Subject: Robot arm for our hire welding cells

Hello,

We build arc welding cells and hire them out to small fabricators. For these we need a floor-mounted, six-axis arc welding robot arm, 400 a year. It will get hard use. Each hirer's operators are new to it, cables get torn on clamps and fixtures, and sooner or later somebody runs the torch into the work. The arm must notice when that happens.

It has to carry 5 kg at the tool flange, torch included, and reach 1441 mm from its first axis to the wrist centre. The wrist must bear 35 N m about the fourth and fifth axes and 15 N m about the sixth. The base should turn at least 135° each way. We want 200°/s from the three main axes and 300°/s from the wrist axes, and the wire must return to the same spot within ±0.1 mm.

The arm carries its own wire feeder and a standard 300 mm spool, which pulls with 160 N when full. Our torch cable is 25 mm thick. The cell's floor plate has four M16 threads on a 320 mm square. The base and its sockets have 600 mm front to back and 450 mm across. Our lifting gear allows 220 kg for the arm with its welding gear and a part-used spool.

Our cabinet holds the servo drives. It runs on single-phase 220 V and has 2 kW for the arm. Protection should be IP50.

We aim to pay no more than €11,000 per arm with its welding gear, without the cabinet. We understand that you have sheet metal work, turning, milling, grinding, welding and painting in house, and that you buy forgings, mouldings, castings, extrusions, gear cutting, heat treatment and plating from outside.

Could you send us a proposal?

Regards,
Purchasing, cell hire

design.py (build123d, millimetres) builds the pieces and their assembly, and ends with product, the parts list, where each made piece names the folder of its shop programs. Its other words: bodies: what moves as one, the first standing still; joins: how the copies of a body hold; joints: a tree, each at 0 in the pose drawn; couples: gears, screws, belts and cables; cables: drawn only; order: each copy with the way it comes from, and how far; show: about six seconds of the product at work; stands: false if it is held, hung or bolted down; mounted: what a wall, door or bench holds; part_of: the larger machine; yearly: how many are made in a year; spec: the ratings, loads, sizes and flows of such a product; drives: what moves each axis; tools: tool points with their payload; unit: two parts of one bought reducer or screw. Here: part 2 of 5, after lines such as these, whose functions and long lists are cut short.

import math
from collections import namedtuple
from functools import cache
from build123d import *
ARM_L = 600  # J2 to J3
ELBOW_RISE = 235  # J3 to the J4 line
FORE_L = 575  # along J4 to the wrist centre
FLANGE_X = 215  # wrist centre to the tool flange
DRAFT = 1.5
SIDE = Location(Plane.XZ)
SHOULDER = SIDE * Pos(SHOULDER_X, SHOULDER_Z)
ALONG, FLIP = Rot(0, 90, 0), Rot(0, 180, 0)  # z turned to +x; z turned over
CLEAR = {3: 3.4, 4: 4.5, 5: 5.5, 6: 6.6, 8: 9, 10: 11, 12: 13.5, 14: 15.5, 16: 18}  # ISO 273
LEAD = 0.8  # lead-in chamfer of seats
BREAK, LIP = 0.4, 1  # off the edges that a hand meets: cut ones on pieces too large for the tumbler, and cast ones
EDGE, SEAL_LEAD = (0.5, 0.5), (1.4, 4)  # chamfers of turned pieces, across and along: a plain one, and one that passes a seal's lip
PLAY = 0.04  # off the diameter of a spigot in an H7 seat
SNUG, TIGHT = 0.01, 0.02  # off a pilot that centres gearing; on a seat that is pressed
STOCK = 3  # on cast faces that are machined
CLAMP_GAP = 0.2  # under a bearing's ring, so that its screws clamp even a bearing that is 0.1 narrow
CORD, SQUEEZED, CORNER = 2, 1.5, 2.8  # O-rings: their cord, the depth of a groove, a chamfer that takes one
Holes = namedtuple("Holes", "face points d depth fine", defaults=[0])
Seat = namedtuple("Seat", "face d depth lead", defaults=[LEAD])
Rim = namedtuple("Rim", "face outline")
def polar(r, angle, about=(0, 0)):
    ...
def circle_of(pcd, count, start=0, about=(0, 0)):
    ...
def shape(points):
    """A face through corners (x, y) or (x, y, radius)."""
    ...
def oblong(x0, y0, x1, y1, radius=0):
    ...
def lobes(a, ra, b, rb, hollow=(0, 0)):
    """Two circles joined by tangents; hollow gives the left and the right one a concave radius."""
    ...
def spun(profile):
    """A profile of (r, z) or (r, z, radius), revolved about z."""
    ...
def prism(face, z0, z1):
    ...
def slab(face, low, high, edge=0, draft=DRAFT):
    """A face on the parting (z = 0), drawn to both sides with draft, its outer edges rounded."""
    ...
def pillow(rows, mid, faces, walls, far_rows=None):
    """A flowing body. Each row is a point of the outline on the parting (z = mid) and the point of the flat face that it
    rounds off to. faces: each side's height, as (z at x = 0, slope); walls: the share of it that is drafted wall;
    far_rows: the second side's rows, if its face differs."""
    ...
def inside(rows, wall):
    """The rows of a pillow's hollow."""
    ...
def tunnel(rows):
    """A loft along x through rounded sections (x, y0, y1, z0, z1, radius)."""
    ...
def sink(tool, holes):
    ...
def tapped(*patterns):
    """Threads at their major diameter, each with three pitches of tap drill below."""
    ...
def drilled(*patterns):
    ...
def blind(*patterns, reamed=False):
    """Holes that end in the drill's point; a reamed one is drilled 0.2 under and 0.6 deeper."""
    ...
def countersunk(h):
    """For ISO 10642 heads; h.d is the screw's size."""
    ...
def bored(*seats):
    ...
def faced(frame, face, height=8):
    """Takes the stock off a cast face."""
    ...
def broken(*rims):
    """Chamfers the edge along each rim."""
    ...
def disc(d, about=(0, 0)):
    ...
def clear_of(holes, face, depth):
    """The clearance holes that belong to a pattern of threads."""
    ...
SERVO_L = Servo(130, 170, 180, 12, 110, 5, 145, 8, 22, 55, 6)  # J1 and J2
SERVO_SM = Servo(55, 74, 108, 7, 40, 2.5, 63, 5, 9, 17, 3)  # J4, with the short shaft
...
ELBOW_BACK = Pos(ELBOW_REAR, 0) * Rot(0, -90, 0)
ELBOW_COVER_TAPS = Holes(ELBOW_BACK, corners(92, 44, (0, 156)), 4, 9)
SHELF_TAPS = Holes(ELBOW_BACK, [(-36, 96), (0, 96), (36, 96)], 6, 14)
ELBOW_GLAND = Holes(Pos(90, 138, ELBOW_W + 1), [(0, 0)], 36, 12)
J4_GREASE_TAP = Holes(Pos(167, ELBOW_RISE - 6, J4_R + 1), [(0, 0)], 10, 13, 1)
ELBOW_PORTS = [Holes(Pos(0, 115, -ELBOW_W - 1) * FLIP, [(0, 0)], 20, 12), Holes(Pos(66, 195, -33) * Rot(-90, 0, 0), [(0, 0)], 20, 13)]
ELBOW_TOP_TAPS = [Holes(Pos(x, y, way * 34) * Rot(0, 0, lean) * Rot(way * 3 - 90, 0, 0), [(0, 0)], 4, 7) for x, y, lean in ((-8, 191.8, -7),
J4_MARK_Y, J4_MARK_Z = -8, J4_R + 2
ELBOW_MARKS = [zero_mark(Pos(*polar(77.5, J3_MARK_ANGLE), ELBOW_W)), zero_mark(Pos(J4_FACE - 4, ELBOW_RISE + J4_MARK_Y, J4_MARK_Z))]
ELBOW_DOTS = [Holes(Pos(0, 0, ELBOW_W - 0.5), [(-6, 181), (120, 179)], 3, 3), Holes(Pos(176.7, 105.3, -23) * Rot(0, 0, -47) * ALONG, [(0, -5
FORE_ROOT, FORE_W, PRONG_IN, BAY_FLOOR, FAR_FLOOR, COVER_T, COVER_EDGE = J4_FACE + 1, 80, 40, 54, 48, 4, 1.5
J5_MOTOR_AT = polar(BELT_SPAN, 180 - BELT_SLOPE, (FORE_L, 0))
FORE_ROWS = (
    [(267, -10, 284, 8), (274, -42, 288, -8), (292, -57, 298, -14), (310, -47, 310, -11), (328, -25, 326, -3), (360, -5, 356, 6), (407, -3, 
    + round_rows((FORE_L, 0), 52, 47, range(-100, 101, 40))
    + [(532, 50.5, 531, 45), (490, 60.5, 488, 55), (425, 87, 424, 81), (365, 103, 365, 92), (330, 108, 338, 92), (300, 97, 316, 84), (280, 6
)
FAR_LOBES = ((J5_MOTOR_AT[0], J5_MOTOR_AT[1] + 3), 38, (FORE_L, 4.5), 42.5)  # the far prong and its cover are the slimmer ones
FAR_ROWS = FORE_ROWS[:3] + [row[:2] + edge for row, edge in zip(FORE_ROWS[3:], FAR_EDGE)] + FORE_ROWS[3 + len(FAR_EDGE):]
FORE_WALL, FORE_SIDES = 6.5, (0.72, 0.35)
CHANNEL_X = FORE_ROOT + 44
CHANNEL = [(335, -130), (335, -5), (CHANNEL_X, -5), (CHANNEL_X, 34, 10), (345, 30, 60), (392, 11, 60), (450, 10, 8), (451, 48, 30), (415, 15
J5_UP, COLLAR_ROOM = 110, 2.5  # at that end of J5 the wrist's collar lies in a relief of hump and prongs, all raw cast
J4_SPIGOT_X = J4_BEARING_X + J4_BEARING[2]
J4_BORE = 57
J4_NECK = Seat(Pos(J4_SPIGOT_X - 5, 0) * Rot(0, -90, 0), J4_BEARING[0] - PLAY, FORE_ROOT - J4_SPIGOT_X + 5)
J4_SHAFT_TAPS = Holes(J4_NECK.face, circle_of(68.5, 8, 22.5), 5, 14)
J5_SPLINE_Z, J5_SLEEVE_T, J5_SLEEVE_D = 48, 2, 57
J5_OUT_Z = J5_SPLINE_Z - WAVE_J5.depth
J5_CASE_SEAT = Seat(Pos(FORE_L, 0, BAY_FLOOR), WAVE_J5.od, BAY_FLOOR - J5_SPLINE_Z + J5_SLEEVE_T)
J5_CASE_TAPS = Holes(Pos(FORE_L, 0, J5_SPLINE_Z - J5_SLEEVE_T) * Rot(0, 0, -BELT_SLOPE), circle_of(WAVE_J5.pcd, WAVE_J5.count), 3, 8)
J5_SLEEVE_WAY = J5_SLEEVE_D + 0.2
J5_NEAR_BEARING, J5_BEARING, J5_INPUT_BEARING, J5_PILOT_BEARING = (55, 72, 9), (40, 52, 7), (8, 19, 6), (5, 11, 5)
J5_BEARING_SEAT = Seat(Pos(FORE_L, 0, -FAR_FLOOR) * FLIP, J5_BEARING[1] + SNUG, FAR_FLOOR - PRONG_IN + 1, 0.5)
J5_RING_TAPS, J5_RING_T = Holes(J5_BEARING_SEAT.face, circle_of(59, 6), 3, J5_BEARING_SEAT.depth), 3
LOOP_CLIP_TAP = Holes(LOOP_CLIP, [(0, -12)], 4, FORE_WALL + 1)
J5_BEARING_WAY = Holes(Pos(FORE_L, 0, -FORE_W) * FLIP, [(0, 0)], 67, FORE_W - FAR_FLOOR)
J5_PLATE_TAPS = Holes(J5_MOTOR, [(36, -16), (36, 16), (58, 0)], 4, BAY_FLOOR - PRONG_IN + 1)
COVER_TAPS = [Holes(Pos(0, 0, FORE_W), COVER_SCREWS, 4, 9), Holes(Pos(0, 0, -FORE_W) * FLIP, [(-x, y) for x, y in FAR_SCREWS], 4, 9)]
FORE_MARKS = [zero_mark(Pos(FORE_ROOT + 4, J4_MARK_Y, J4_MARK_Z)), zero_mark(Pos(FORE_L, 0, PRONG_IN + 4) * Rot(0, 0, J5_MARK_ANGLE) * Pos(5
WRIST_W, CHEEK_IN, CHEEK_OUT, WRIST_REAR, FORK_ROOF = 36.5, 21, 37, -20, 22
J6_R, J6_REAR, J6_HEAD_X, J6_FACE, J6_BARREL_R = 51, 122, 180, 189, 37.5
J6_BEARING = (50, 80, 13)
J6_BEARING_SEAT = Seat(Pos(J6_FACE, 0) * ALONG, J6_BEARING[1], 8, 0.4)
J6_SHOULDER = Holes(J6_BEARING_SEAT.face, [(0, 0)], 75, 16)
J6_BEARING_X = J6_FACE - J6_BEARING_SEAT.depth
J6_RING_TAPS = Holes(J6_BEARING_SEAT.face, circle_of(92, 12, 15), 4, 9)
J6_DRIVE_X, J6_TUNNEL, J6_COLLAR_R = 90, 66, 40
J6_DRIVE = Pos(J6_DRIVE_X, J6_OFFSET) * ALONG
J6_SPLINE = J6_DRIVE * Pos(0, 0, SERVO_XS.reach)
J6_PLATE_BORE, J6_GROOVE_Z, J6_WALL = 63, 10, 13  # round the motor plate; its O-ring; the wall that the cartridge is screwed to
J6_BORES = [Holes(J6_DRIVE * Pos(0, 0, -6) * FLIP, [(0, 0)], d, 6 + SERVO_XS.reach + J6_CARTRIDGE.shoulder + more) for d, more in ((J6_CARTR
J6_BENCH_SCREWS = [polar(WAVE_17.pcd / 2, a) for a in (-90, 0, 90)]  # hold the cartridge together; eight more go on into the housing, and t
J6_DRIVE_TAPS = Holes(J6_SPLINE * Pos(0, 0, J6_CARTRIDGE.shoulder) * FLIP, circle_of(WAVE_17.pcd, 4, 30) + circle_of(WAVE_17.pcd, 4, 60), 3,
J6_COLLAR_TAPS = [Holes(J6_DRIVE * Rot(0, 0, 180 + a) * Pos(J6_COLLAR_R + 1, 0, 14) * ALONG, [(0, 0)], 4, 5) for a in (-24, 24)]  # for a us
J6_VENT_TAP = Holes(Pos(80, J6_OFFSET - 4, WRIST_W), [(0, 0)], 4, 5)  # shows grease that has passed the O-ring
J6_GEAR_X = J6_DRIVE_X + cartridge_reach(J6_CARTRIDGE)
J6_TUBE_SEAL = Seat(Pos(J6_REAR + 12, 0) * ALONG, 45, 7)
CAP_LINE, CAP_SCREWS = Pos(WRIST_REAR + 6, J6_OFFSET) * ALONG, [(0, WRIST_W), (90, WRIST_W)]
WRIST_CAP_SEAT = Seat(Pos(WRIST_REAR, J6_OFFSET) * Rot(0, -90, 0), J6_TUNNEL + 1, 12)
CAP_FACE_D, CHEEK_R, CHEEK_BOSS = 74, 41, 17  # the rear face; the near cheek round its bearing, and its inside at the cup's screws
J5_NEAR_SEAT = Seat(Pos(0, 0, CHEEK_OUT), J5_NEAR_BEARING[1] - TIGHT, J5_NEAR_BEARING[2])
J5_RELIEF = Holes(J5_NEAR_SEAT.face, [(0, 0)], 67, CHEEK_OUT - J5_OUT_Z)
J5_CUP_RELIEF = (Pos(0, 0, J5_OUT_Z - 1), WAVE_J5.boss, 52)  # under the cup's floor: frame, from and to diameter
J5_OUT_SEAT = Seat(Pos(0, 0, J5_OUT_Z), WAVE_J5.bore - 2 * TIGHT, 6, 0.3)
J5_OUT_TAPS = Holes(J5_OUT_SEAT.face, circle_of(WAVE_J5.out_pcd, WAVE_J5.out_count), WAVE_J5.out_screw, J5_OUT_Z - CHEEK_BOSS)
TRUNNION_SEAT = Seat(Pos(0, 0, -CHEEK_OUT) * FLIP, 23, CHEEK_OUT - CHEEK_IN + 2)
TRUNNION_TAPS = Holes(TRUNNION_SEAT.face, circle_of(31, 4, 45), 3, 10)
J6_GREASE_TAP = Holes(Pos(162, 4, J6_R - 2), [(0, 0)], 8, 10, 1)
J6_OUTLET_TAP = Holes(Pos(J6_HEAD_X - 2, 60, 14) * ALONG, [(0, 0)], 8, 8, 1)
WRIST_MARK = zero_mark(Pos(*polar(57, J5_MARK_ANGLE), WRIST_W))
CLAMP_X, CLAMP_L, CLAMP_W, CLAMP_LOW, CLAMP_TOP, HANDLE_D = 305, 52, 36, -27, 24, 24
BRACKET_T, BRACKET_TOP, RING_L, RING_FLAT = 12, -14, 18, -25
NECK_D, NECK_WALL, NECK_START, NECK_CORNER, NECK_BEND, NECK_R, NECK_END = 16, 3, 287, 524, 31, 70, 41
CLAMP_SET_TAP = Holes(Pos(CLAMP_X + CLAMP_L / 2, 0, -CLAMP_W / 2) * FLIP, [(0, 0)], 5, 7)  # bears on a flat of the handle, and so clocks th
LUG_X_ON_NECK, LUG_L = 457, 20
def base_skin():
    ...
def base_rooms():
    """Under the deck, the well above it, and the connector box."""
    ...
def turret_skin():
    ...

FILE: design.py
@cache
def turret_rooms():
    """Under the deck, both ends of the shoulder barrel, and the cable box with its duct."""
    with BuildPart() as under:
        add(spun([(DECK_R - 8, 200), (DECK_R - 8, DECK_TOP - 8, 6), (118, DECK_TOP - 8, 6), (116, J1_FLANGE_Z - STOCK), (116, 200)]))
        for turn in (0, 45, 135, 225, 270, 315):
            add(Rot(0, 0, turn) * prism(oblong(100, -4, 200, 4), J1_FLANGE_Z, 300), mode=Mode.SUBTRACT)
        add(prism(disc(76, (0, J1_OFFSET)), 258, 300), mode=Mode.SUBTRACT)
        add(spun([(0, 195), (DECK_R - 8, 200), (DECK_R - 8, J1_FLANGE_Z - STOCK), (88, J1_FLANGE_Z - STOCK), (88, 266), (85, 270), (85, J1_BEARING_Z, 2), (49, J1_BEARING_Z), (46, J1_BEARING_Z - STOCK), (35, J1_BEARING_Z - STOCK), (35, 292), (26, 293), (26, 310), (0, 310)]))
        add(prism(oblong(-DECK_R, -32, -132, 32), DECK_LOW - 10, 300) + prism(oblong(-DECK_R, -32, -110, 32), J1_FLANGE_Z, 300), mode=Mode.SUBTRACT)  # boss of the J1 stop
        add(Pos(0, J1_OFFSET) * spun([(0, 266), (29, 266, 3), (29, 293), (52, 296, 3), (52, 350), (0, 350)]))
    barrel = SHOULDER * spun([(0, 90), (78.2, 90), (78.2, 10), (66, -8), (62, J2_MOTOR_Z + 16, 3), (0, J2_MOTOR_Z + 16)])
    barrel += SHOULDER * Rot(0, 0, J2_EAR_ANGLE) * prism(lobes((55, 0), 7, (J2_EAR_R, 0), 5), -27, -12)
    well = SHOULDER * spun([(0, J2_MOTOR_Z - STOCK), (91, J2_MOTOR_Z - STOCK, 3), (92.2, BARREL_END + LIP), (92.2 + 2 * LIP, BARREL_END - LIP), (94.5, BARREL_END - 25), (0, BARREL_END - 25)])
    with BuildPart() as duct:
        with BuildPart():
            add(prism(oblong(CHEST_X0 + 16, CHEST_NEAR + 16, CHEST_X1 - 15, CHEST_FAR - 23, 8), DECK_TOP + 1, CHEST_TOP + 25))
            with BuildPart():
                add(prism(oblong(CHEST_X0 + 9, CHEST_NEAR + 16, CHEST_X1 - 15, CHEST_FAR - 23, 8), DECK_LOW + 18, DECK_TOP + 20))
                Cylinder(DECK_R, 2 * (DECK_TOP + 1), mode=Mode.SUBTRACT)
            add(HATCH * prism(oblong(-150, -100, 150, 100), -13, 150), mode=Mode.SUBTRACT)
        add(HATCH * prism(oblong(-38, 12, 38, 34, 8), -25, 4))
        near, low, far, high, _ = DUCT_MOUTH
        add(Plane.YZ * prism(oblong(*DUCT_MOUTH), -125, CHEST_X1 + 4))
        add(SIDE * prism(shape([(CHEST_X1 + 2, low), (CHEST_X1 + 2, high), (-76, high, 50), (90, 406, 12), (166, 338, 12), (164, 300, 8), (-48, 300, 20), (-62, low, 20)]), -far, -near))
        add(spun([(0, 290), (50, 290), (50, 298), (42, 306), (0, 306)]), mode=Mode.SUBTRACT)  # boss of the J1 bearing and seal
        add(SIDE * prism(shape([(105, 300, 8), (105, 392, 6), (165, 337, 12), (163, 300.5, 8)]), -65, 0))
        add(SIDE * Pos(*DUCT_PORT) * slab(disc(34), -100, 80))
    return under.part, barrel, well, duct.part


def pocket(a, ra, b, rb, floor, flare, height=60):
    """A hub's pocket, opening out from its floor, with a lip where it meets the arm's sloping face."""
    def flared(frame, a, ra, b, rb, flare, height):
        return frame * Solid.make_loft([(Pos(0, 0, h) * lobes(a, ra + flare * h, b, rb + flare * h)).outer_wire() for h in (0, height)], ruled=True)

    top, slope = ARM_FACE
    mouth = []
    for (x, y), r in ((a, ra), (b, rb)):
        r += flare * (top + slope * x - floor)
        mouth += [((x + flare * slope * r) * math.hypot(1, slope), y), r - 2 * LIP]
    face = Pos(0, 0, top) * Rot(0, -math.degrees(math.atan(slope)), 0)
    return flared(Pos(0, 0, floor), a, ra, b, rb, flare, height) + flared(face * Pos(0, 0, -3 * LIP), *mouth, 1, 4 * LIP)


@cache
def arm_skin():
    with BuildPart() as skin:
        add(pillow(ARM_ROWS, ARM_MID, [ARM_FACE, (ARM_BACK + 1, 0)], (0.2, 0.3)))
        for seat, r in ((J2_RECESS, BARREL_R - 1), (J3_OUT_SEAT, 68)):
            add(Pos(seat.face.position.X, 0) * spun([(0, ARM_BACK - STOCK), (r - 0.6, ARM_BACK - STOCK), (r, ARM_MID - 4), (0, ARM_MID - 4)]))
        for (x, y, length, width), taps in zip(ARM_PADS, ARM_PAD_TAPS):
            add(Pos(x, y, taps.face.position.Z - 12) * slab(lobes((0, (width - length) / 2), width / 2, (0, (length - width) / 2), width / 2), 0, 12, 1.5))
    return skin.part


@cache
def arm_rooms():
    """The hollow from pocket to pocket, and the hubs' backs."""
    with BuildPart() as room:
        add(tunnel(ARM_HOLLOW))
        add(pocket(*J2_POCKET, J2_FLOOR + 2, 0.28))
        add(prism(lobes(*J2_POCKET) - disc(J2_BOSS), J2_FLOOR - 4, J2_FLOOR + 3))
        add(pocket(*J3_POCKET, J3_FLOOR + 2, 0.2, 50))
    low = spun([(0, 35), (94, 35), (94, J2_OUT_Z - 7, 4), (26, J2_OUT_Z - 7), (24, J2_OUT_Z + 6, 3), (0, J2_OUT_Z + 6)])
    high = Pos(ARM_L, 0) * spun([(0, 40), (20, 40), (19, J3_OUT_Z + 6, 3), (0, J3_OUT_Z + 6)])
    return room.part, low, high


@cache
def elbow_skin():
    keel = Solid.make_loft([(Plane.XZ.offset(-y) * oblong(x0, -w, x1, w, r)).outer_wire() for y, x0, x1, w, r in ELBOW_KEEL])
    with BuildPart() as skin:
        add(pillow(ELBOW_ROWS, 0, [(ELBOW_W - 0.5, 0), (0.5 - ELBOW_W, 0)], (0.5, 0.5)))
        add(Pos(0, ELBOW_RISE) * ALONG * Rot(0, 0, -90) * spun([(0, J4_REAR - 2), (J4_R, J4_REAR + 1, 7), (J4_R, J4_FACE + 2), (0, J4_FACE + 5)]))
        add(keel)
        add(Pos(0, 0, 40) * slab(disc(162), 0, ELBOW_W - 38))
        add(Pos(0, 0, 45) * slab(shape([(*polar(86, 37), 3), (*polar(110, 37), 5), (*polar(124, 65), 100), (*polar(110, 93), 5), (*polar(86, 93), 3), (*polar(97, 65), 80)]), 0, ELBOW_W - 43, LIP))  # seat of a J3 stop
        add(Pos(ELBOW_GLAND.face.position.X, ELBOW_GLAND.face.position.Y, 45) * slab(disc(52), 0, ELBOW_GLAND.face.position.Z - 45, LIP))
        add(Pos(0, ELBOW_RISE + J4_MARK_Y, 70) * slab(oblong(J4_FACE - 16, -12, J4_FACE + 1, 12, 3), 0, J4_MARK_Z - 70))  # J4 zero mark
        add(Pos(J4_GREASE_TAP.face.position.X, J4_GREASE_TAP.face.position.Y, 74) * slab(disc(18), 0, J4_R - 73))
    return skin.part


@cache
def elbow_rooms():
    """Both sides of the J3 hub, and the J4 motor bay with the gear chamber."""
    hub = spun([(0, 80), (71, 80), (71, J3_SEAT_Z + STOCK), (59, J3_SEAT_Z + STOCK), (59, 11), (79, 9, 6), (79, -44, 6), (66, -44, 5), (63, -16, 4), (50, -16, 4), (42, -24), (0, -24)])
    well = spun([(0, -43), (57, -43, 3), (57.4, 0.5 - ELBOW_W + LIP), (57.4 + 1.5 * LIP, 0.5 - ELBOW_W - LIP / 2), (59, -80), (0, -80)])
    with BuildPart() as bay:
        back, front = [J4_DRIVE_X + SERVO_SM.reach + z for z in J4_WALL]
        half, pilot = J4_WINDOW / 2, J4_CARTRIDGE.pilot / 2
        add(prism(shape([(-22, 110, 6), (-22, 186, 8), (back, 186, 2), (back, 98), (116, 96, 4), (96, 62, 8), (52, 96, 30), (0, 104, 10)]), -49, 49))
        add(prism(shape([(-13, 112), (80, 112), (80, 101), (153, 101, 4), (124, 68, 40), (93, 26, 3), (68, 57, 80), (32, 83, 80), (-13, 89, 4)]), -43, 43))
        add(prism(shape([(front, 112, 4), (front, 184, 6), (196, 184, 6), (190, 152, 20), (153, 112, 4)]), -47, 47))
        add(Solid.make_loft([(Plane.XZ.offset(-y) * oblong(x0, -w, x1, w, r)).outer_wire() for y, x0, x1, w, r in GEAR_CHAMBER]))
        add(ELBOW_BACK * prism(oblong(-half, J4_DRIVE_Y - half, half, 186, 7), -20, 30))
        add(Pos(0, J4_DRIVE_Y) * ALONG * prism(disc(J4_WINDOW + 0.6), ELBOW_REAR - 30, back))
        with BuildPart():  # the barrel, less the wall that the drive is screwed to
            add(Pos(0, ELBOW_RISE) * ALONG * spun([(0, 110), (39.5, 110), (39.5, J4_REAR + 9), (76.5, J4_REAR + 10, 6), (76.5, 190, 6), (55, 197), (55, 224), (71, 224), (71, 270), (0, 270)]))
            add(Pos(0, J4_DRIVE_Y) * ALONG * prism(oblong(-43, -43, 43, 43, 12), back, front - 0.5), mode=Mode.SUBTRACT)
        # What the boring head leaves of the cored funnel leads the adapter and its O-ring in.
        add(J4_SPLINE * spun([(0, 5), (pilot + 1.2, 5), (pilot + 1.2, J4_WALL[0]), (pilot - 1, J4_WALL[0] + 5), (pilot - 1, 21), (J4_BORES[0].d / 2 - 1, 23), (J4_BORES[0].d / 2 - 1, J4_WALL[1]), (39, J4_WALL[1] + 1), (39, 56, 3), (0, 56)]))
    return hub, well, bay.part


def cover_outline(way, inset=0):
    """Of the belt cover (way 1) or the cable cover (way -1)."""
    a, ra, b, rb = (J5_MOTOR_AT, 39, (FORE_L, 0), 46.5) if way > 0 else FAR_LOBES
    return lobes(a, ra - inset, b, rb - inset, (300 + inset, 0))


@cache
def forearm_skin():
    with BuildPart() as skin:
        add(pillow(FORE_ROWS, 0, [(FORE_W - 1, 0), (1 - FORE_W, 0)], FORE_SIDES, FAR_ROWS))
        for way in (1, -1):  # seats of the covers
            add(prism(cover_outline(way, 0.5), way * (PRONG_IN + 5), way * (FORE_W + 2)))
        add(ALONG * spun([(0, J4_SPIGOT_X - 9), (43, J4_SPIGOT_X - 7), (43, FORE_ROOT - 5), (J4_R, FORE_ROOT - 2), (J4_R, 297, 18), (0, 304)]))
        add(Pos(0, J4_MARK_Y, 70) * slab(oblong(FORE_ROOT - 1, -12, FORE_ROOT + 15, 12, 3), 0, J4_MARK_Z - 70))  # J4 zero mark
    return skin.part


def wrist_collar(room=0):
    """Round the J6 motor plate, or the room that it needs."""
    r = J6_COLLAR_R + room
    return Pos(0, J6_OFFSET) * ALONG * spun([(0, 87 - room), (r, 89 - room, 3 + room), (r, 117 + room), (0, 119 + room)])


@cache
def forearm_rooms():
    """The channel between the prongs with the J4 bore and the hollow of the hump, and the belt and cable bays."""
    def channel(wall):
        side = PRONG_IN + wall
        add(prism(Face(shape(CHANNEL).outer_wire().offset_2d(wall)) if wall else shape(CHANNEL), -side, side))
        add(ALONG * prism(shape([(-side, 0), (-side, -56 - wall, side - 1), (side, -56 - wall, side - 1), (side, 0)]), CHANNEL_X - wall, 340))

    def bay(way, *sections):
        return Solid.make_loft([(Pos(0, 0, way * z) * cover_outline(way, inset)).outer_wire() for z, inset in sections], ruled=True)

    width = FORE_W - 1 - FORE_WALL
    relief = forearm_skin() & Pos(FORE_L, 0) * Rot(0, 0, J5_UP) * wrist_collar(COLLAR_ROOM)
    with BuildPart() as room:
        add(pillow(inside(FORE_ROWS, FORE_WALL), 0, [(width, 0), (-width, 0)], FORE_SIDES, inside(FAR_ROWS, FORE_WALL)))  # root and hump
        add(prism(oblong(200, -100, 374, 120), -FORE_W, FORE_W) + prism(oblong(370, -100, 432, 120), -PRONG_IN, PRONG_IN), mode=Mode.INTERSECT)
        add(ALONG * spun([(0, FORE_ROOT + 8), (J4_R - FORE_WALL, FORE_ROOT + 8, 5), (J4_R - FORE_WALL, 290, 12), (0, 296)]))
        with BuildPart(mode=Mode.SUBTRACT):
            channel(FORE_WALL)
        channel(0)
        add(relief)
        add(ALONG * spun([(0, 190), (J4_BORE / 2 - 2, 190), (J4_BORE / 2 - 2, 252), (32, 252), (32, 290), (0, 290)]))
        add(prism(disc(56, J5_MOTOR_AT), -50, 66))  # the J5 motor's way
        add(Pos(FORE_L, 0) * prism(disc(48), -66, 66))
    far = bay(-1, (PRONG_IN + FORE_WALL, 10.8), (FORE_W + 20, 9.5)) - prism(disc(75, (FORE_L, 0)), -FAR_FLOOR - 2, 0)
    return room.part, bay(1, (BAY_FLOOR + 2, 13), (FORE_W + 20, 11.5)), far


def near_cheek():
    """Round the near J5 bearing, behind the forearm's prong."""
    return spun([(0, CHEEK_BOSS), (18, CHEEK_BOSS), (20, CHEEK_IN), (CHEEK_R + 0.5, CHEEK_IN), (CHEEK_R, CHEEK_OUT + 2), (0, CHEEK_OUT + 2)])


@cache
def wrist_skin():
    with BuildPart() as skin:
        with BuildPart():  # motor body and cheeks
            add(ALONG * prism(shape([(-WRIST_W, -60), (WRIST_W, -60), (WRIST_W, J6_OFFSET + WRIST_W, WRIST_W - 0.5), (-WRIST_W, J6_OFFSET + WRIST_W, WRIST_W - 0.5)]), -40, 130))
            add(slab(shape([(WRIST_REAR - 3, 100), (WRIST_REAR - 3, 10), (-14, -22, 12), (12, -27), (62, -40, 150), (128, -46), (128, 100)]), -40, 40), mode=Mode.INTERSECT)
        add(spun([(0, -CHEEK_OUT - 2), (30, -CHEEK_OUT - 2), (31.5, 0), (30, CHEEK_OUT + 2), (0, CHEEK_OUT + 2)]))
        add(near_cheek())
        add(wrist_collar())
        with BuildPart() as head:
            extrude(Pos(J6_REAR - 8, 0) * ALONG * lobes((0, 0), J6_R, (0, J6_OFFSET), J6_BARREL_R), amount=J6_HEAD_X - J6_REAR + 8, dir=(1, 0, 0))
            fillet(head.faces().sort_by(Axis.X)[-1].edges(), 14)
            add(slab(oblong(J6_REAR - 7.5, -70, J6_HEAD_X - 0.3, 110), -60, 60), mode=Mode.INTERSECT)
            add(slab(shape([(100, -60), (J6_REAR, -60), (J6_REAR, 18, 6), (100, 24)]), -60, 60, draft=-DRAFT), mode=Mode.SUBTRACT)
        add(ALONG * spun([(0, 160), (J6_R - 0.5, 160), (J6_R - 0.5, J6_FACE + 2), (0, J6_FACE + 4)]))
    return skin.part


@cache
def wrist_room():
    """The motor's tunnel, the gear chamber and the fork that the torch cable passes."""
    with BuildPart() as room:
        add(ALONG * spun([(0, 100), (19, 100), (19, 170), (J6_SHOULDER.d / 2 - 2, 170), (J6_SHOULDER.d / 2 - 2, 220), (0, 220)]))
        with BuildPart() as chamber:
            add(ALONG * prism(lobes((0, 0), J6_R - 5.5, (0, J6_OFFSET), J6_BARREL_R - 5.5), J6_REAR + 7, J6_HEAD_X - 6))
            fillet(chamber.faces().sort_by(Axis.X)[-1].edges(), 8)
            add(ALONG * prism(disc(J6_TUBE_SEAL.d + 11), J6_REAR, J6_REAR + 14), mode=Mode.SUBTRACT)
            add(J6_SPLINE * prism(disc(J6_TUNNEL), 0, J6_CARTRIDGE.shoulder + J6_WALL - 0.5), mode=Mode.SUBTRACT)
            add(J6_GREASE_TAP.face * prism(disc(17), -8, 0), mode=Mode.SUBTRACT)
            add(J6_OUTLET_TAP.face * prism(disc(17), -J6_OUTLET_TAP.depth, 0), mode=Mode.SUBTRACT)
        add(prism(shape([(-60, -70), (-60, 30), (WRIST_REAR - 1.5, 30), (WRIST_REAR - 1.5, FORK_ROOF), (J6_REAR - 4, FORK_ROOF, 4), (J6_REAR - 1, 10), (J6_REAR - 1, -70)]), -CHEEK_IN, CHEEK_IN))
        add(prism(shape([(6, -70), (10, -31.5, 20), (44, -9, 40), (74, FORK_ROOF, 12), (J6_REAR - 8, 20, 4), (J6_REAR - 0.5, 10), (J6_REAR - 0.5, -70)]), 0, 45))
        add(prism(shape([(22, -70), (22, -26), (34, 0, 30), (30, FORK_ROOF, 4), (J6_REAR - 6, FORK_ROOF, 4), (J6_REAR - 2, 10), (J6_REAR - 2, -70)]), -CHEEK_IN - 5.5, 0))
        add(near_cheek(), mode=Mode.SUBTRACT)
        # The tunnel ends in a funnel; what the boring head leaves of it leads the motor plate and its O-ring in
        shoulder, plate, pilot = SERVO_XS.reach + J6_CARTRIDGE.shoulder, J6_PLATE_BORE / 2 - 1, J6_CARTRIDGE.pilot / 2 - 1
        add(J6_DRIVE * spun([(0, -135), (J6_TUNNEL / 2, -135), (J6_TUNNEL / 2, -2), (plate, 5), (plate, shoulder - 2), (pilot + 2, shoulder - 2), (pilot + 2, shoulder - 1), (pilot, shoulder + 2), (pilot, 50), (0, 50)]))
        add(prism(oblong(-7, 0, 7, 48, 4), -28, -17))  # the J6 lead's way, clear of the torch cable
    return room.part


# ================================================================ castings
def hollowed(skin, *rooms):
    add(skin)
    for room in rooms:
        add(room, mode=Mode.SUBTRACT)


def spot_faces(holes, d):
    sink(prism(disc(d), 0, 8), holes)


@cache
def base_rims():
    """The underside of the foot, and the top of the drum with its lug."""
    half, drum = FOOT / 2 - FOOT_T * math.tan(math.radians(DRAFT)), DRUM_R - (DRUM_H - FOOT_T) * math.tan(math.radians(1))
    return Rim(FLIP, oblong(-half, -half, half, half, FOOT_R + half - FOOT / 2)), Rim(Pos(0, 0, DRUM_H), (disc(2 * drum) + oblong(0, -LUG_W / 2, LUG_X - 0.4, LUG_W / 2)).face())


def make_base():
    with BuildPart() as base:
        hollowed(base_skin(), *base_rooms())
        faced(FLIP, oblong(-200, -200, 200, 200))
        faced(Pos(0, 0, DRUM_H), oblong(-190, -190, 230, 190))
        faced(Pos(0, 0, BOX_H), oblong(-300, -120, -130, 120) - disc(2 * DRUM_R - 5))
        broken(*base_rims())
        faced(J1_SEAT.face, disc(200), 5)
        faced(J1_TUBE_SEAT.face, disc(168), 6)
        spot_faces(ANCHOR_HOLES, 42)
        bored(J1_SEAT, J1_TUBE_SEAT, J1_RING_SEAT)
        spot_faces(LEVEL_PADS, LEVEL_PADS.d)
        faced(ZERO_SLOT, lobes((0, 0), ZERO_KEY / 2, (40, 0), ZERO_KEY / 2), 15)
        drilled(ANCHOR_HOLES, FOOT_DOWELS, J1_BOLTS, J1_CARRIER_DOWEL, DRAINS)
        tapped(J1_TUBE_TAPS, BOX_LID_TAPS, PANEL_TAPS, GAS_TAP, EARTH_TAP)
    return base.part


@cache
def turret_rims():
    """The underside of deck and box, and the face of the barrel."""
    box = shape([(-x, y) for x, y in CHEST_SIDES])
    return Rim(Pos(0, 0, DECK_LOW) * FLIP, (disc(2 * DECK_R) + box).face()), Rim(J2_CASE_SEAT.face, disc(2 * BARREL_R - 0.9))

def make_turret():
    with BuildPart() as turret:
        hollowed(turret_skin(), *turret_rooms())
        faced(Pos(0, 0, DECK_LOW) * FLIP, oblong(-200, -200, 240, 200))
        faced(J1_CASE_SEAT.face, disc(240), 10)
        faced(J1_BEARING_SEAT.face, disc(102), 4)
        faced(J1_STOP_TAPS.face, STOP_SLOT, 20)
        spot_faces(DECK_PLUG_TAPS, 24)
        faced(Pos(0, 0, CHEST_TOP), oblong(CHEST_X0 - 10, CHEST_NEAR - 5, CHEST_X1 + 4, CHEST_FAR + 10))
        walls = Wire.make_polygon([(x, y, CHEST_TOP) for x, y in CHEST_SIDES], close=False)
        chamfer(turret.edges().filter_by(lambda edge: all(walls.distance_to(edge @ t) < 0.1 for t in (0.3, 0.7))), BREAK)
        faced(Pos(0, 0, NOTCH_Z), oblong(CHEST_X1 - 30, NOTCH_Y[0], CHEST_X1 + 14, NOTCH_Y[1], 10), 45)
        faced(J1_MOTOR, oblong(-94.5, -67, 94.5, 120, 31.5))
        faced(J2_CASE_SEAT.face, disc(2 * BARREL_R + 4))
        faced(J2_MOTOR, disc(175), 6)
        broken(*turret_rims())
        bored(J1_CASE_SEAT, J1_BEARING_SEAT, J1_SEAL_SEAT, J1_MOTOR_SEAT, J2_CASE_SEAT, J2_MOTOR_SEAT)
        tapped(J1_CASE_TAPS, J1_MOTOR_TAPS, J2_CASE_TAPS, J2_MOTOR_TAPS, CHEST_LID_TAPS, HATCH_TAPS, STAND_TAPS)
        tapped(J1_STOP_TAPS, RIM_PAD_TAPS, J2_PAD_TAPS, J2_EAR_TAP, J1_GREASE_TAP, CHEST_TAPS, DECK_PLUG_TAPS)
        drilled(J1_RELIEF, J1_CASE_DOWEL, J2_CASE_DOWEL, J2_DRAIN_WAY, ZERO_GROOVE)
        blind(TURRET_MARK)
    return turret.part


ARM_RIMS = [Rim(J2_RECESS.face, disc(2 * BARREL_R - 3)), Rim(J3_OUT_SEAT.face, disc(135))]
PLUG_RIMS = [Rim(h.face, disc(PLUG_BOSS)) for h in ARM_GREASE_TAPS]


def make_lower_arm():
    with BuildPart() as arm:
        hollowed(arm_skin(), *arm_rooms())
        faced(J2_RECESS.face, disc(2 * BARREL_R + 6))
        faced(J3_OUT_SEAT.face, disc(146))
        faced(Pos(0, 0, J2_FLOOR), disc(J2_BOSS + 4) - disc(PLUG_BOSS), 4)
        faced(Pos(0, 0, J3_FLOOR), j3_floor() - disc(PLUG_BOSS, (ARM_L, 0)), 4)
        broken(*ARM_RIMS, *PLUG_RIMS)
        bored(J2_RECESS, J2_OUT_SEAT, J3_OUT_SEAT)
        drilled(J2_BOLTS, J3_BOLTS, *ARM_GREASE_WAYS, *ARM_VENTS, *ARM_REBATES, *ARM_DOWELS)
        blind(*ARM_MARKS)
        tapped(*ARM_GREASE_TAPS, *ARM_PAD_TAPS, HOLDER_TAPS, CLIP_TAP)
    return arm.part


def j3_floor(inset=0):
    a, ra, b, rb = J3_POCKET
    return lobes(a, ra - 0.5 - inset, b, rb - 0.5 - inset)


def radial(line, screws, d):
    """The countersunk screws that hold a cap in its bore."""
    return [Holes(line * Rot(0, 0, angle) * Pos(r, 0) * ALONG, [(0, 0)], d, r - 20) for angle, r in screws]


def j4_rim(face, side):
    """Of either face at the J4 seam, with the pad of its zero mark; side: the way along the frame's x in which that lies."""
    return Rim(face, (disc(2 * J4_R) + oblong(side * J4_MARK_Z, J4_MARK_Y - 10.9, 0, J4_MARK_Y + 10.9)).face())


ELBOW_RIM, FORE_RIM = j4_rim(J4_RING_SEAT.face, -1), j4_rim(Pos(FORE_ROOT, 0) * Rot(0, -90, 0), 1)


def make_elbow_housing():
    with BuildPart() as elbow:
        hollowed(elbow_skin(), *elbow_rooms())
        faced(J3_RECESS.face, disc(166), 5)
        faced(J3_MOTOR, disc(110), 5)
        faced(J4_RING_SEAT.face, disc(2 * J4_R + 10))
        faced(ELBOW_BACK, oblong(-64, 85, 64, 200), 16)
        broken(ELBOW_RIM)
        bored(J3_RECESS, J3_CASE_SEAT, J3_MOTOR_SEAT, J4_RING_SEAT, J4_BEARING_SEAT)
        faced(J4_TUBE_SEAT.face, disc(J4_TUBE_SEAT.d), -J4_TUBE_SEAT.depth)
        faced(J4_TUBE_SEAT.face, disc(J4_TUBE_SEAT.d), 3)
        tapped(J3_CASE_TAPS, J3_MOTOR_TAPS, J3_PAD_TAPS, J4_RING_TAPS, ELBOW_COVER_TAPS, SHELF_TAPS, ELBOW_GLAND, J3_DRAIN_TAP, J4_GREASE_TAP, J4_VENT_TAPS, *ELBOW_TOP_TAPS)
        middle, width, depth = J3_GROOVE
        faced(J3_MOTOR, disc(middle + width) - disc(middle - width), -depth)
        drilled(*ELBOW_PORTS, J3_MOTOR_HOLES, J4_VENTS, J4_GEAR_WAY, J3_CASE_DOWEL, J4_TUBE_WAY, *J4_BORES)
        drilled(J4_DRIVE_TAPS)  # tapped through
        blind(*ELBOW_MARKS, *ELBOW_DOTS)
    return elbow.part


def make_forearm():
    with BuildPart() as forearm:
        hollowed(forearm_skin(), *forearm_rooms())
        faced(FORE_RIM.face, disc(2 * J4_R + 10) - disc(J4_NECK.d), 35)
        broken(FORE_RIM)
        faced(J4_NECK.face, disc(100))
        add(J4_NECK.face * spun([(J4_NECK.d / 2 - LEAD, 0), (J4_NECK.d / 2 + 1, 0), (J4_NECK.d / 2 + 1, -LEAD - 1)]), mode=Mode.SUBTRACT)
        bored(Seat(J4_SHAFT_TAPS.face, J4_BORE, 36))
        for way in (1, -1):
            add(prism(cover_outline(way, -5), way * FORE_W, way * (FORE_W + 5)), mode=Mode.SUBTRACT)
        add(prism(cover_outline(1, 10), BAY_FLOOR, FORE_W + 5), mode=Mode.SUBTRACT)
        drilled(J5_BEARING_WAY)
        bored(J5_CASE_SEAT, J5_BEARING_SEAT)
        faced(Pos(FORE_L, 0, PRONG_IN - 1), disc(J5_SLEEVE_WAY), 12)
        drilled(J5_RING_TAPS, LOOP_CLIP_TAP)  # tapped through
        tapped(J4_SHAFT_TAPS, J5_CASE_TAPS, J5_PLATE_TAPS, *COVER_TAPS)
        blind(*FORE_MARKS)
    return forearm.part


def make_wrist_housing():
    with BuildPart() as wrist:
        hollowed(wrist_skin(), wrist_room())
        faced(J6_BEARING_SEAT.face, disc(2 * J6_R + 4))
        faced(WRIST_CAP_SEAT.face, disc(CAP_FACE_D), 24)
        faced(J5_NEAR_SEAT.face, disc(2 * CHEEK_R + 4), 4)
        faced(TRUNNION_SEAT.face, disc(66), 4)
        spot_faces(J6_GREASE_TAP, 14)
        spot_faces(J6_OUTLET_TAP, 14)
        faced(J6_TUBE_SEAL.face, disc(J6_TUBE_SEAL.d + 13), 3)
        bored(J6_BEARING_SEAT, J6_TUBE_SEAL, WRIST_CAP_SEAT, J5_NEAR_SEAT, J5_OUT_SEAT, TRUNNION_SEAT)
        floor, inner, outer = J5_CUP_RELIEF
        faced(floor, disc(outer) - disc(inner), 2)
        drilled(J5_RELIEF, J6_SHOULDER, *J6_BORES)
        drilled(J5_OUT_TAPS, J6_DRIVE_TAPS, J6_VENT_TAP, J6_OUTLET_TAP)  # tapped through
        tapped(J6_RING_TAPS, TRUNNION_TAPS, J6_GREASE_TAP, *J6_COLLAR_TAPS)
        blind(WRIST_MARK)
        for screw in radial(CAP_LINE, CAP_SCREWS, 3):
            countersunk(screw)
    return wrist.part


# ================================================================ gears, shafts and rings
def teeth(gear):
    """An involute outline of 20 degrees, with a tooth on +x."""
    pitch_r = gear.module * gear.teeth / 2
    base_r, tip_r, root_r = pitch_r * math.cos(math.radians(20)), pitch_r + gear.module, pitch_r - 1.25 * gear.module

    def half(r):
        roll = math.acos(min(base_r / r, 1))
        return 90 / gear.teeth + math.degrees(math.tan(math.radians(20)) - math.radians(20) - math.tan(roll) + roll - gear.thinned / 2 / pitch_r)

    edges, step = [], 360 / gear.teeth
    for k in range(gear.teeth):
        rise, fall = [[polar(r, k * step + way * half(r)) for r in (root_r, pitch_r, tip_r)] for way in (-1, 1)]
        edges += [Edge.make_three_point_arc(*rise), Edge.make_line(rise[2], fall[2]), Edge.make_three_point_arc(*fall[::-1])]
        edges.append(Edge.make_line(fall[0], polar(root_r, (k + 1) * step - half(root_r))))
    return Face(Wire(edges))


def tip_radius(gear):
    return gear.module * (gear.teeth / 2 + 1)


def meshed(gear, toward, gap):
    """The turn that shows a tooth, or a gap, in the direction of the mate."""
    step = 360 / gear.teeth
    return Rot(0, 0, (toward - gap * step / 2 + step / 2) % step - step / 2)


def in_mesh(pinion, wheel, x, y):
    """The turn of a pinion whose axis lies at x, y from that of its wheel."""
    toward = math.degrees(math.atan2(y, x))
    return Rot(0, 0, (toward + 180 + (toward * wheel.teeth + 180) / pinion.teeth) % (360 / pinion.teeth))


def toothed(gear, z0):
    add(prism(disc(2 * tip_radius(gear) + 4) - teeth(gear), z0, z0 + gear.width), mode=Mode.SUBTRACT)


def keyway_size(servo):
    """Width, and depth from the axis, of a hub's keyway to DIN 6885."""
    return servo.key + 0.02, servo.shaft / 2 + 0.45 * servo.key


def keyway(servo, z0, z1):
    width, depth = keyway_size(servo)
    add(prism(oblong(0, -width / 2, depth, width / 2), z0, z1), mode=Mode.SUBTRACT)


def turned(outside, inside=None, nose=EDGE, mouth=EDGE, tail=EDGE):
    """Steps of (diameter, to z), after the z that they start from, as a profile with its ends chamfered. A third entry chamfers a step
    where it stands over its neighbours. tail, nose: the outside's first and last chamfer; mouth: the inside's first."""
    def run(steps, way, first, last):
        z, points, sizes = steps[0], [], [None] + [step[0] for step in steps[1:]] + [None]
        for (d, to, *edge), before, after in zip(steps[1:], sizes, sizes[2:]):
            start, end = [own if other is None else edge[0] if edge and way * (other - d) > 0 else None for own, other in ((first, before), (last, after))]
            points += [(d / 2 + way * start[0], z), (d / 2, z + start[1])] if start else [(d / 2, z)]
            points += [(d / 2, to - end[1]), (d / 2 + way * end[0], to)] if end else [(d / 2, to)]
            z = to
        return points
    return run(outside, -1, tail, nose), run(inside, 1, mouth, EDGE) if inside else [(0, outside[0]), (0, outside[-1][1])]


def revolved(sides):
    add(spun(sides[0] + sides[1][::-1]))


def pinion_sides(cartridge):
    """The cup's boss is screwed to its rear face (z = 0); the stub in front carries the lash gear."""
    journal, _, width = cartridge.bearing
    start, end = teeth_start(cartridge), teeth_start(cartridge) + cartridge.pinion.width
    return turned([-3, (cartridge.wave.bore - SNUG, 0), (journal + JOURNAL_FIT, BEARING_GAP + width, EDGE), (journal + 4, start), (2 * tip_radius(cartridge.pinion), end), (LASH_STUB - PLAY, end + LASH_W + 0.1)])


def lash_sides(cartridge):
    return turned([0, (2 * tip_radius(cartridge.pinion), LASH_W)], [0, (LASH_STUB, LASH_W)])


def plate_sides(cartridge):
    """From the motor's face (z = 0); its skirt centres it on the circular spline, and at J6 on the adapter too."""
    servo, wave = cartridge.servo, cartridge.wave
    seat, end = servo.reach - wave.width, servo.reach + cartridge.skirt
    return turned([0, (cartridge.plate, end)], [0, (servo.pilot + SNUG, servo.spigot + 0.5), (26, seat - 1), (wave.cup + 2, seat), (wave.od + SNUG, end)], nose=(0.3, 0.3), mouth=(0.3, 0.3))


def adapter_sides(cartridge, *outside):
    """From the circular spline's seat (z = 0); the last step outside is its nose's diameter."""
    (_, od, width), wave = cartridge.bearing, cartridge.wave
    seat = wave.depth + BEARING_GAP
    end = seat + width + BEARING_LIP
    start = min(cartridge.skirt + 0.5, 0)  # where the motor plate's skirt stops short, the adapter has a recess for the spline
    return turned([start, *outside[:-1], (outside[-1], end)], [start, *[(wave.od + SNUG, 0)] * (start < 0), (max(wave.cup + CUP_ROOM, od + 2), seat), (od - TIGHT, seat + width, EDGE), (od - 4, end)])


J5_CAP_T, J5_COLLAR, PULLEY_L = 4, 0.5, 11
J5_CAP_Z = J5_SPLINE_Z + WAVE_J5.width
J5_INPUT_Z = J5_SPLINE_Z + WAVE_J5.hub_l + J5_COLLAR  # where the input shaft's bearing starts
J5_PILOT_Z = J5_OUT_Z + WAVE_J5.boss_t  # and where its pilot bearing ends
PULLEY_Z = J5_INPUT_Z + J5_INPUT_BEARING[2] + 1.3
J5_CAP_SEAT = J5_INPUT_Z - J5_CAP_Z
TRUNNION_L, DRUM = FAR_FLOOR - CHEEK_OUT, (24, 18, 40)  # the drum of the J6 lead's coil: outside, bore, end
J6_INNER_END = J6_BEARING_X + J6_BEARING[2]
J1_HUB_L, J4_WEB_X, J6_WEB_X = 17, 196, 166
J4_SEAL, J4_TUBE_SEAL, J6_SEAL, J6_RING_END = (90, 110, 12), (55, 80, 8), (60, 72, 7), J6_FACE + 18
J4_SLEEVE_L = FORE_ROOT - J4_SPIGOT_X
# Each end of the neck has a soldered stub. The tip's seat screws on the front one; the adapter screws on the rear one once the
# handle is in place, and takes the cable's rotary union
STUB_COLLAR, CABLE_END, ADAPTER_X, ADAPTER_END = 6, 222, 255, CLAMP_X - 4
STUB_THREAD = Holes(Pos(0, 0, 20), [(0, 0)], 14, 11, 1)
UNION_THREAD = STUB_THREAD._replace(face=Pos(0, 0, ADAPTER_X) * FLIP, depth=NECK_START - STUB_COLLAR - ADAPTER_X)
SEAT_START = NECK_END + STUB_COLLAR
SEAT_END = SEAT_START + 22  # where the nozzle's insulator stops
SEAT_THREAD = STUB_THREAD._replace(face=Pos(0, 0, SEAT_START) * FLIP, depth=15.5)
NOZZLE_THREAD = STUB_THREAD._replace(face=Pos(0, 0, SEAT_END + 18), depth=13)
TIP_Z, SPANNER = SEAT_END + 46, 19
# Outside and inside of each turned piece, along its axis
SIDES = {
    "J1 guard tube": turned([-4, (76, 0), (J1_TUBE_SEAT.d - 0.1, J1_TUBE_SEAT.depth + 8, (1, 3)), (J1_SEAL[0], 133)], [-4, (40, 133)], SEAL_LEAD),
    "J1 pinion": turned([0, (35, J1_HUB_L), (2 * tip_radius(J1_PINION), J1_HUB_L + J1_PINION.width)], [0, (SERVO_L.shaft + 0.01, J1_HUB_L + J1_PINION.width)]),
    "J4 adapter": adapter_sides(J4_CARTRIDGE, (J4_CARTRIDGE.plate, J4_EAR_Z[0]), (100, J4_EAR_Z[1]), (J4_CARTRIDGE.pilot - TIGHT, J4_CARTRIDGE.shoulder, EDGE), 62),
    "J6 adapter": adapter_sides(J6_CARTRIDGE, (WAVE_17.od - SNUG, J6_CARTRIDGE.shoulder), J6_CARTRIDGE.pilot - TIGHT),
    "J4 motor plate": plate_sides(J4_CARTRIDGE),
    "J6 motor plate": plate_sides(J6_CARTRIDGE),
    "J4 pinion": pinion_sides(J4_CARTRIDGE),
    "J6 pinion": pinion_sides(J6_CARTRIDGE),
    "J4 lash gear": lash_sides(J4_CARTRIDGE),
    "J6 lash gear": lash_sides(J6_CARTRIDGE),
    "J5 sleeve": turned([CHEEK_OUT - J5_NEAR_BEARING[2], (J5_NEAR_BEARING[0] - SNUG, CHEEK_OUT), (J5_SLEEVE_D, J5_SPLINE_Z - J5_SLEEVE_T), (WAVE_J5.od - SNUG, J5_SPLINE_Z)], [CHEEK_OUT - J5_NEAR_BEARING[2], (WAVE_J5.cup + CUP_ROOM, J5_SPLINE_Z)], nose=(0.2, 0.2), mouth=(0.3, 0.3)),
    "J5 input cap": turned([-1.3, (72.6, J5_CAP_T), (28, PULLEY_Z - J5_CAP_Z - 0.5)], [-1.3, (WAVE_J5.od + SNUG, 0), (WAVE_J5.cup + 2, 1), (WAVE_J5.hub + 2, J5_CAP_SEAT), (J5_INPUT_BEARING[1], J5_CAP_SEAT + J5_INPUT_BEARING[2], EDGE), (16, PULLEY_Z - J5_CAP_Z - 0.5)], mouth=(0.3, 0.3), tail=(0.3, 0.3)),
    "J5 input shaft": turned([J5_PILOT_Z - J5_PILOT_BEARING[2], (J5_PILOT_BEARING[0] - SNUG, J5_PILOT_Z), (6.5, J5_SPLINE_Z), (SERVO_SM.shaft, J5_INPUT_Z - J5_COLLAR, EDGE), (11, J5_INPUT_Z), (J5_INPUT_BEARING[0] + SNUG / 2, PULLEY_Z + PULLEY_L)]),
    "J5 pilot bush": turned([J5_OUT_Z - J5_OUT_SEAT.depth, (WAVE_J5.bore - SNUG, J5_PILOT_Z - 0.1)], [J5_OUT_Z - J5_OUT_SEAT.depth, (9.2, J5_PILOT_Z - J5_PILOT_BEARING[2]), (J5_PILOT_BEARING[1], J5_PILOT_Z - 0.1)]),
    "J4 gear": turned([J4_GEAR_X, (2 * tip_radius(J4_WHEEL), J4_GEAR_X + J4_WHEEL.width), (90, J4_BEARING_X), (J4_BEARING[0], J4_SPIGOT_X - 5.5)], [J4_GEAR_X, (J4_TUBE_SEAL[1], J4_GEAR_X + J4_TUBE_SEAL[2]), (78, J4_WEB_X), (J4_BORE, J4_SPIGOT_X - 5.5)]),
    "J6 gear": turned([J6_GEAR_X, (2 * tip_radius(J6_WHEEL), J6_GEAR_X + J6_WHEEL.width), (58, J6_BEARING_X)], [J6_GEAR_X, (52, J6_WEB_X), (34, J6_BEARING_X - 7), (J6_BEARING[0] + SNUG, J6_BEARING_X)]),
    "J4 bearing ring": turned([0, (J4_RING_SEAT.d - 0.1, 16)], [0, (105, 16 - J4_SEAL[2]), (J4_SEAL[1], 16)]),
    "J4 seal sleeve": turned([0, (J4_SEAL[0], J4_SLEEVE_L)], [0, (J4_BEARING[0], J4_SLEEVE_L)], SEAL_LEAD),
    "J4 guard tube": turned([106, (J4_TUBE_SEAL[0], J4_REAR - 1), (J4_TUBE_SEAT.d + 0.09, J4_REAR + 7), (J4_TUBE_SEAL[0], 246)], [106, (50, 246)], SEAL_LEAD),
    "J5 trunnion": turned([-5, (TRUNNION_SEAT.d - TIGHT, 0), (43, TRUNNION_L - J5_BEARING[2]), (J5_BEARING[0] + 0.015, TRUNNION_L, EDGE), (DRUM[0], DRUM[2])], [-5, (DRUM[1], DRUM[2])], mouth=(1.2, 1.2)),
    "J6 bearing ring": turned([J6_FACE + CLAMP_GAP, (104, J6_RING_END)], [J6_FACE + CLAMP_GAP, (J6_BEARING[1], J6_INNER_END), (69, J6_RING_END - J6_SEAL[2]), (J6_SEAL[1], J6_RING_END)], mouth=[CORNER - CLAMP_GAP] * 2),
    "Tool flange": turned([J6_BEARING_X - 6, (J6_BEARING[0], J6_INNER_END), (J6_SEAL[0], FLANGE_X - 7, (2, 5)), (64, FLANGE_X)], [J6_BEARING_X - 6, (34, FLANGE_X - 3), (40, FLANGE_X)]),
    "J6 guard tube": turned([J6_REAR + 1, (32, J6_BEARING_X - 6), (34.07, FLANGE_X - 3.5, EDGE)], [J6_REAR + 1, (28, FLANGE_X - 3.5)], mouth=(0.2, 0.2), tail=SEAL_LEAD),
    "Torch ring": turned([-2.5, (40 - PLAY, 0), (64, RING_L)], [-2.5, (30, RING_L)]),
    "Torch sleeve": turned([-2, (29.9, RING_L), (38, 45), (31, 66)], [-2, (26, 66)]),
    "Neck stub": turned([-12, (NECK_D - 2 * NECK_WALL - 0.1, 0), (NECK_D - 0.1, STUB_COLLAR), (STUB_THREAD.d, 20)], [-12, (6.5, 20)]),
    "Torch adapter": turned([ADAPTER_X, (22, ADAPTER_END)], [ADAPTER_X, (UNION_THREAD.d - UNION_THREAD.fine, NECK_START - STUB_COLLAR), (NECK_D + 0.2, ADAPTER_END)]),
    "Torch handle": turned([ADAPTER_END, (HANDLE_D, 412), (31, 430, (2, 3)), (26, 444, (1, 1)), (22, LUG_X_ON_NECK - 1)], [ADAPTER_END, (NECK_D + 0.2, LUG_X_ON_NECK - 1)]),
    "Nozzle seat": turned([SEAT_START, (22, SEAT_END), (NOZZLE_THREAD.d, SEAT_END + 18), (11, TIP_Z)], [SEAT_START, (SEAT_THREAD.d - SEAT_THREAD.fine, SEAT_END - 3), (5, TIP_Z)]),
    "Nozzle insulator": turned([SEAT_END, (21, SEAT_END + 2), (18.08, SEAT_END + 18)], [SEAT_END, (NOZZLE_THREAD.d + 0.4, SEAT_END + 5), (NOZZLE_THREAD.d - NOZZLE_THREAD.fine, SEAT_END + 18)]),
}

SIDES["Nozzle"] = tuple([(r, SEAT_END + z) for r, z in side] for side in ([(10.2, 2), (10.5, 2.3), (10.5, 26), (11.2, 26), (11.5, 26.3), (11.5, 43.7), (11.2, 44), (10.5, 44), (7.5, 77.7), (7.2, 78)], [(9.5, 2), (9, 2.5), (9, 19), (8.5, 20), (8.5, 49), (6, 54), (6, 77.7), (6.3, 78)]))
CAP_R, CAP_IN = (WRIST_CAP_SEAT.d - PLAY) / 2, 29
SIDES["Wrist cap"] = ([(CAP_R - 0.5, -11), (CAP_R, -10.5), (CAP_R, 0), (WRIST_W - 0.5, 0), (WRIST_W - 0.5, 9, 7), (0, 9)], [(CAP_IN, -11), (CAP_IN, 5), (0, 5)])
CAP_TAPS = [h._replace(face=WRIST_CAP_SEAT.face.inverse() * h.face, depth=CAP_R - CAP_IN + 0.5) for h in radial(CAP_LINE, [(a, CAP_R) for a, _ in CAP_SCREWS], 3)]
LINER_WAY = Holes(Pos(0, 0, SEAT_END - 3) * FLIP, [(0, 0)], 7, 34)  # gas passes round the wire's liner
J1_SET_SCREW = Holes(Pos(0, 17.5, 8) * Rot(-90, 0, 0), [(0, 0)], 6, 8)
J6_GEAR_TAPS = Holes(Pos(0, 0, J6_BEARING_X - 6) * FLIP, circle_of(42, 6), 4, 10)
TIP_TAP = Holes(Pos(0, 0, TIP_Z), [(0, 0)], 6, 9)
GAS_HOLES = [Holes(Pos(0, 0, SEAT_END + 28) * Rot(0, 0, a) * Pos(5.5, 0) * ALONG, [(0, 0)], 2, 4.5) for a in (0, 90, 180, 270)]
ADAPTER_HEX, SEAT_FLATS = Pos(0, 0, ADAPTER_END - 16), Pos(0, 0, SEAT_START + 10) * FLIP  # the shoulders of their spanner flats
HANDLE_FLAT = Pos(CLAMP_W / 2 - CLAMP_SET_TAP.depth, 0, CLAMP_X + CLAMP_L / 2) * ALONG


def on_z(z, holes, d, depth, flip=False):
    return Holes(Pos(0, 0, z) * (FLIP if flip else Location()), holes.points, d, depth)


def plain_turning(name):
    with BuildPart() as piece:
        revolved(SIDES[name])
    return piece.part


J1_TUBE_HOLES = on_z(-4, J1_TUBE_TAPS, CLEAR[4], 4, True)


def make_j1_guard_tube():
    with BuildPart() as tube:
        revolved(SIDES["J1 guard tube"])
        drilled(J1_TUBE_HOLES)
    return tube.part


def make_j1_pinion():
    with BuildPart() as pinion:
        revolved(SIDES["J1 pinion"])
        toothed(J1_PINION, J1_HUB_L)
        keyway(SERVO_L, -1, 40)
        drilled(J1_SET_SCREW)  # tapped M6
    return pinion.part


def spline_holes(wave, z, d, depth, flip=False):
    return Holes(Pos(0, 0, z) * (FLIP if flip else Location()), circle_of(wave.pcd, wave.count), d, depth)


def boss_holes(wave, z, d, depth):
    """On the circle of the cup's boss, from the motor's side."""
    return Holes(Pos(0, 0, z) * FLIP, circle_of(wave.out_pcd, wave.out_count), d, depth)


def groove_for(bore, z):
    """Of an O-ring that seals in a bore: root diameter, from z, to z."""
    return bore - 2 * SQUEEZED, z - 0.7 * CORD, z + 0.7 * CORD


def grooved(root, z0, z1):
    add(prism(disc(root + 5) - disc(root), z0, z1), mode=Mode.SUBTRACT)


J4_GROOVE, J6_GROOVE = groove_for(J4_CARTRIDGE.pilot, J4_GROOVE_Z), groove_for(J6_PLATE_BORE, J6_GROOVE_Z)
J4_ADAPTER_TAPS = spline_holes(WAVE_20, 0, 3, 10, True)
J4_EAR_HOLES = clear_of(J4_DRIVE_TAPS, Pos(0, 0, J4_EAR_Z[0]) * FLIP, J4_EAR_Z[1] - J4_EAR_Z[0])
J6_ADAPTER_TAPS = Holes(FLIP, J6_BENCH_SCREWS, 3, J6_CARTRIDGE.shoulder)
J6_ADAPTER_HOLES = clear_of(J6_DRIVE_TAPS, FLIP, J6_CARTRIDGE.shoulder)


def j4_ears():
    side, corner = J4_EARS
    return (oblong(-side / 2, -side / 2, side / 2, side / 2, corner) + disc(J4_CARTRIDGE.pilot + 1)).face()


def make_j4_adapter():
    with BuildPart() as adapter:
        revolved(SIDES["J4 adapter"])
        add(prism(disc(110) - j4_ears(), *J4_EAR_Z), mode=Mode.SUBTRACT)
        grooved(*J4_GROOVE)
        drilled(J4_EAR_HOLES)
        tapped(J4_ADAPTER_TAPS)
    return adapter.part


def make_j6_adapter():
    with BuildPart() as adapter:
        revolved(SIDES["J6 adapter"])
        drilled(J6_ADAPTER_HOLES, J6_ADAPTER_TAPS)  # the three are tapped through
    return adapter.part


def plate_taps(cartridge):
    """For the motor's screws; they are tapped through."""
    servo = cartridge.servo
    return Holes(FLIP, circle_of(servo.pcd, 4, 45), servo.screw, servo.reach - cartridge.wave.width)


# Three of the J4 spline's screws lie beside the motor, clear of its plug, and hold its plate too; the heads of the others stand in wider holes.
J4_PLATE_T = plate_taps(J4_CARTRIDGE).depth
J4_PLATE_SCREWS = J4_ADAPTER_TAPS.points[3::3]
J4_PLATE_HOLES = Holes(FLIP, J4_PLATE_SCREWS, CLEAR[3], J4_PLATE_T), Holes(FLIP, [p for p in J4_ADAPTER_TAPS.points if p not in J4_PLATE_SCREWS], 6, J4_PLATE_T)
J6_PLATE_HOLES = [Holes(FLIP, J6_BENCH_SCREWS + J6_DRIVE_TAPS.points, d, depth) for d, depth in ((CLEAR[3], plate_taps(J6_CARTRIDGE).depth), (6, 5.5))]


def make_j4_motor_plate():
    with BuildPart() as ring:
        revolved(SIDES["J4 motor plate"])
        drilled(*J4_PLATE_HOLES, plate_taps(J4_CARTRIDGE))
    return ring.part


def make_j6_motor_plate():
    with BuildPart() as ring:
        revolved(SIDES["J6 motor plate"])
        grooved(*J6_GROOVE)
        drilled(*J6_PLATE_HOLES, plate_taps(J6_CARTRIDGE))
    return ring.part


def spring_seats(cartridge):
    """The middle of each lash spring, on the face between pinion and lash gear; it lies along y."""
    return [Rot(0, 0, 360 * k / cartridge.springs) * Pos(cartridge.spring_r, 0) for k in range(cartridge.springs)]


def spring_pocket(inset=0):
    """The spring bears on its end at -y; the lash gear's pockets face the other way."""
    width, _, corner = SPRING_POCKET
    return oblong(inset - width / 2, inset - LASH_SPRING.fitted / 2, width / 2 - inset, LASH_SPRING.fitted / 2 + 1 - inset, max(corner - inset, 0))


def pinion_face(cartridge):
    return Pos(0, 0, teeth_start(cartridge) + cartridge.pinion.width)


def pocket_floors(cartridge, lash):
    return [(seat * Rot(180, 0, 0) if lash else pinion_face(cartridge) * seat) * Pos(0, 0, -SPRING_POCKET[1]) for seat in spring_seats(cartridge)]


def lash_pin_hole(cartridge, lash):
    at = [polar(LASH_PIN_R, 180 / cartridge.springs)]
    return Holes(Pos(0, 0, LASH_W), at, LASH_PIN_D + 0.2, LASH_W) if lash else Holes(pinion_face(cartridge), at, LASH_PIN_D, LASH_PIN_L - LASH_PIN_OUT + 0.5)


def pinion_taps(cartridge):
    """For the cup's screws, and the lash gear's."""
    return boss_holes(cartridge.wave, 0, cartridge.wave.out_screw, 8), Holes(pinion_face(cartridge) * Pos(0, 0, LASH_W + 0.1), [(0, 0)], 5, 10)


def pinion(name, cartridge):
    with BuildPart() as wheel:
        revolved(SIDES[name])
        toothed(cartridge.pinion, teeth_start(cartridge))
        for floor in pocket_floors(cartridge, False):
            faced(floor, spring_pocket(), SPRING_POCKET[1])
        blind(lash_pin_hole(cartridge, False))
        tapped(*pinion_taps(cartridge))
    return wheel.part


def make_j4_pinion():
    return pinion("J4 pinion", J4_CARTRIDGE)


def make_j6_pinion():
    return pinion("J6 pinion", J6_CARTRIDGE)


def lash_gear(name, cartridge):
    with BuildPart() as wheel:
        revolved(SIDES[name])
        toothed(cartridge.pinion._replace(width=LASH_W), 0)
        for floor in pocket_floors(cartridge, True):
            faced(floor, spring_pocket(), SPRING_POCKET[1])
        drilled(lash_pin_hole(cartridge, True))
    return wheel.part


def make_j4_lash_gear():
    return lash_gear("J4 lash gear", J4_CARTRIDGE)


def make_j6_lash_gear():
    return lash_gear("J6 lash gear", J6_CARTRIDGE)
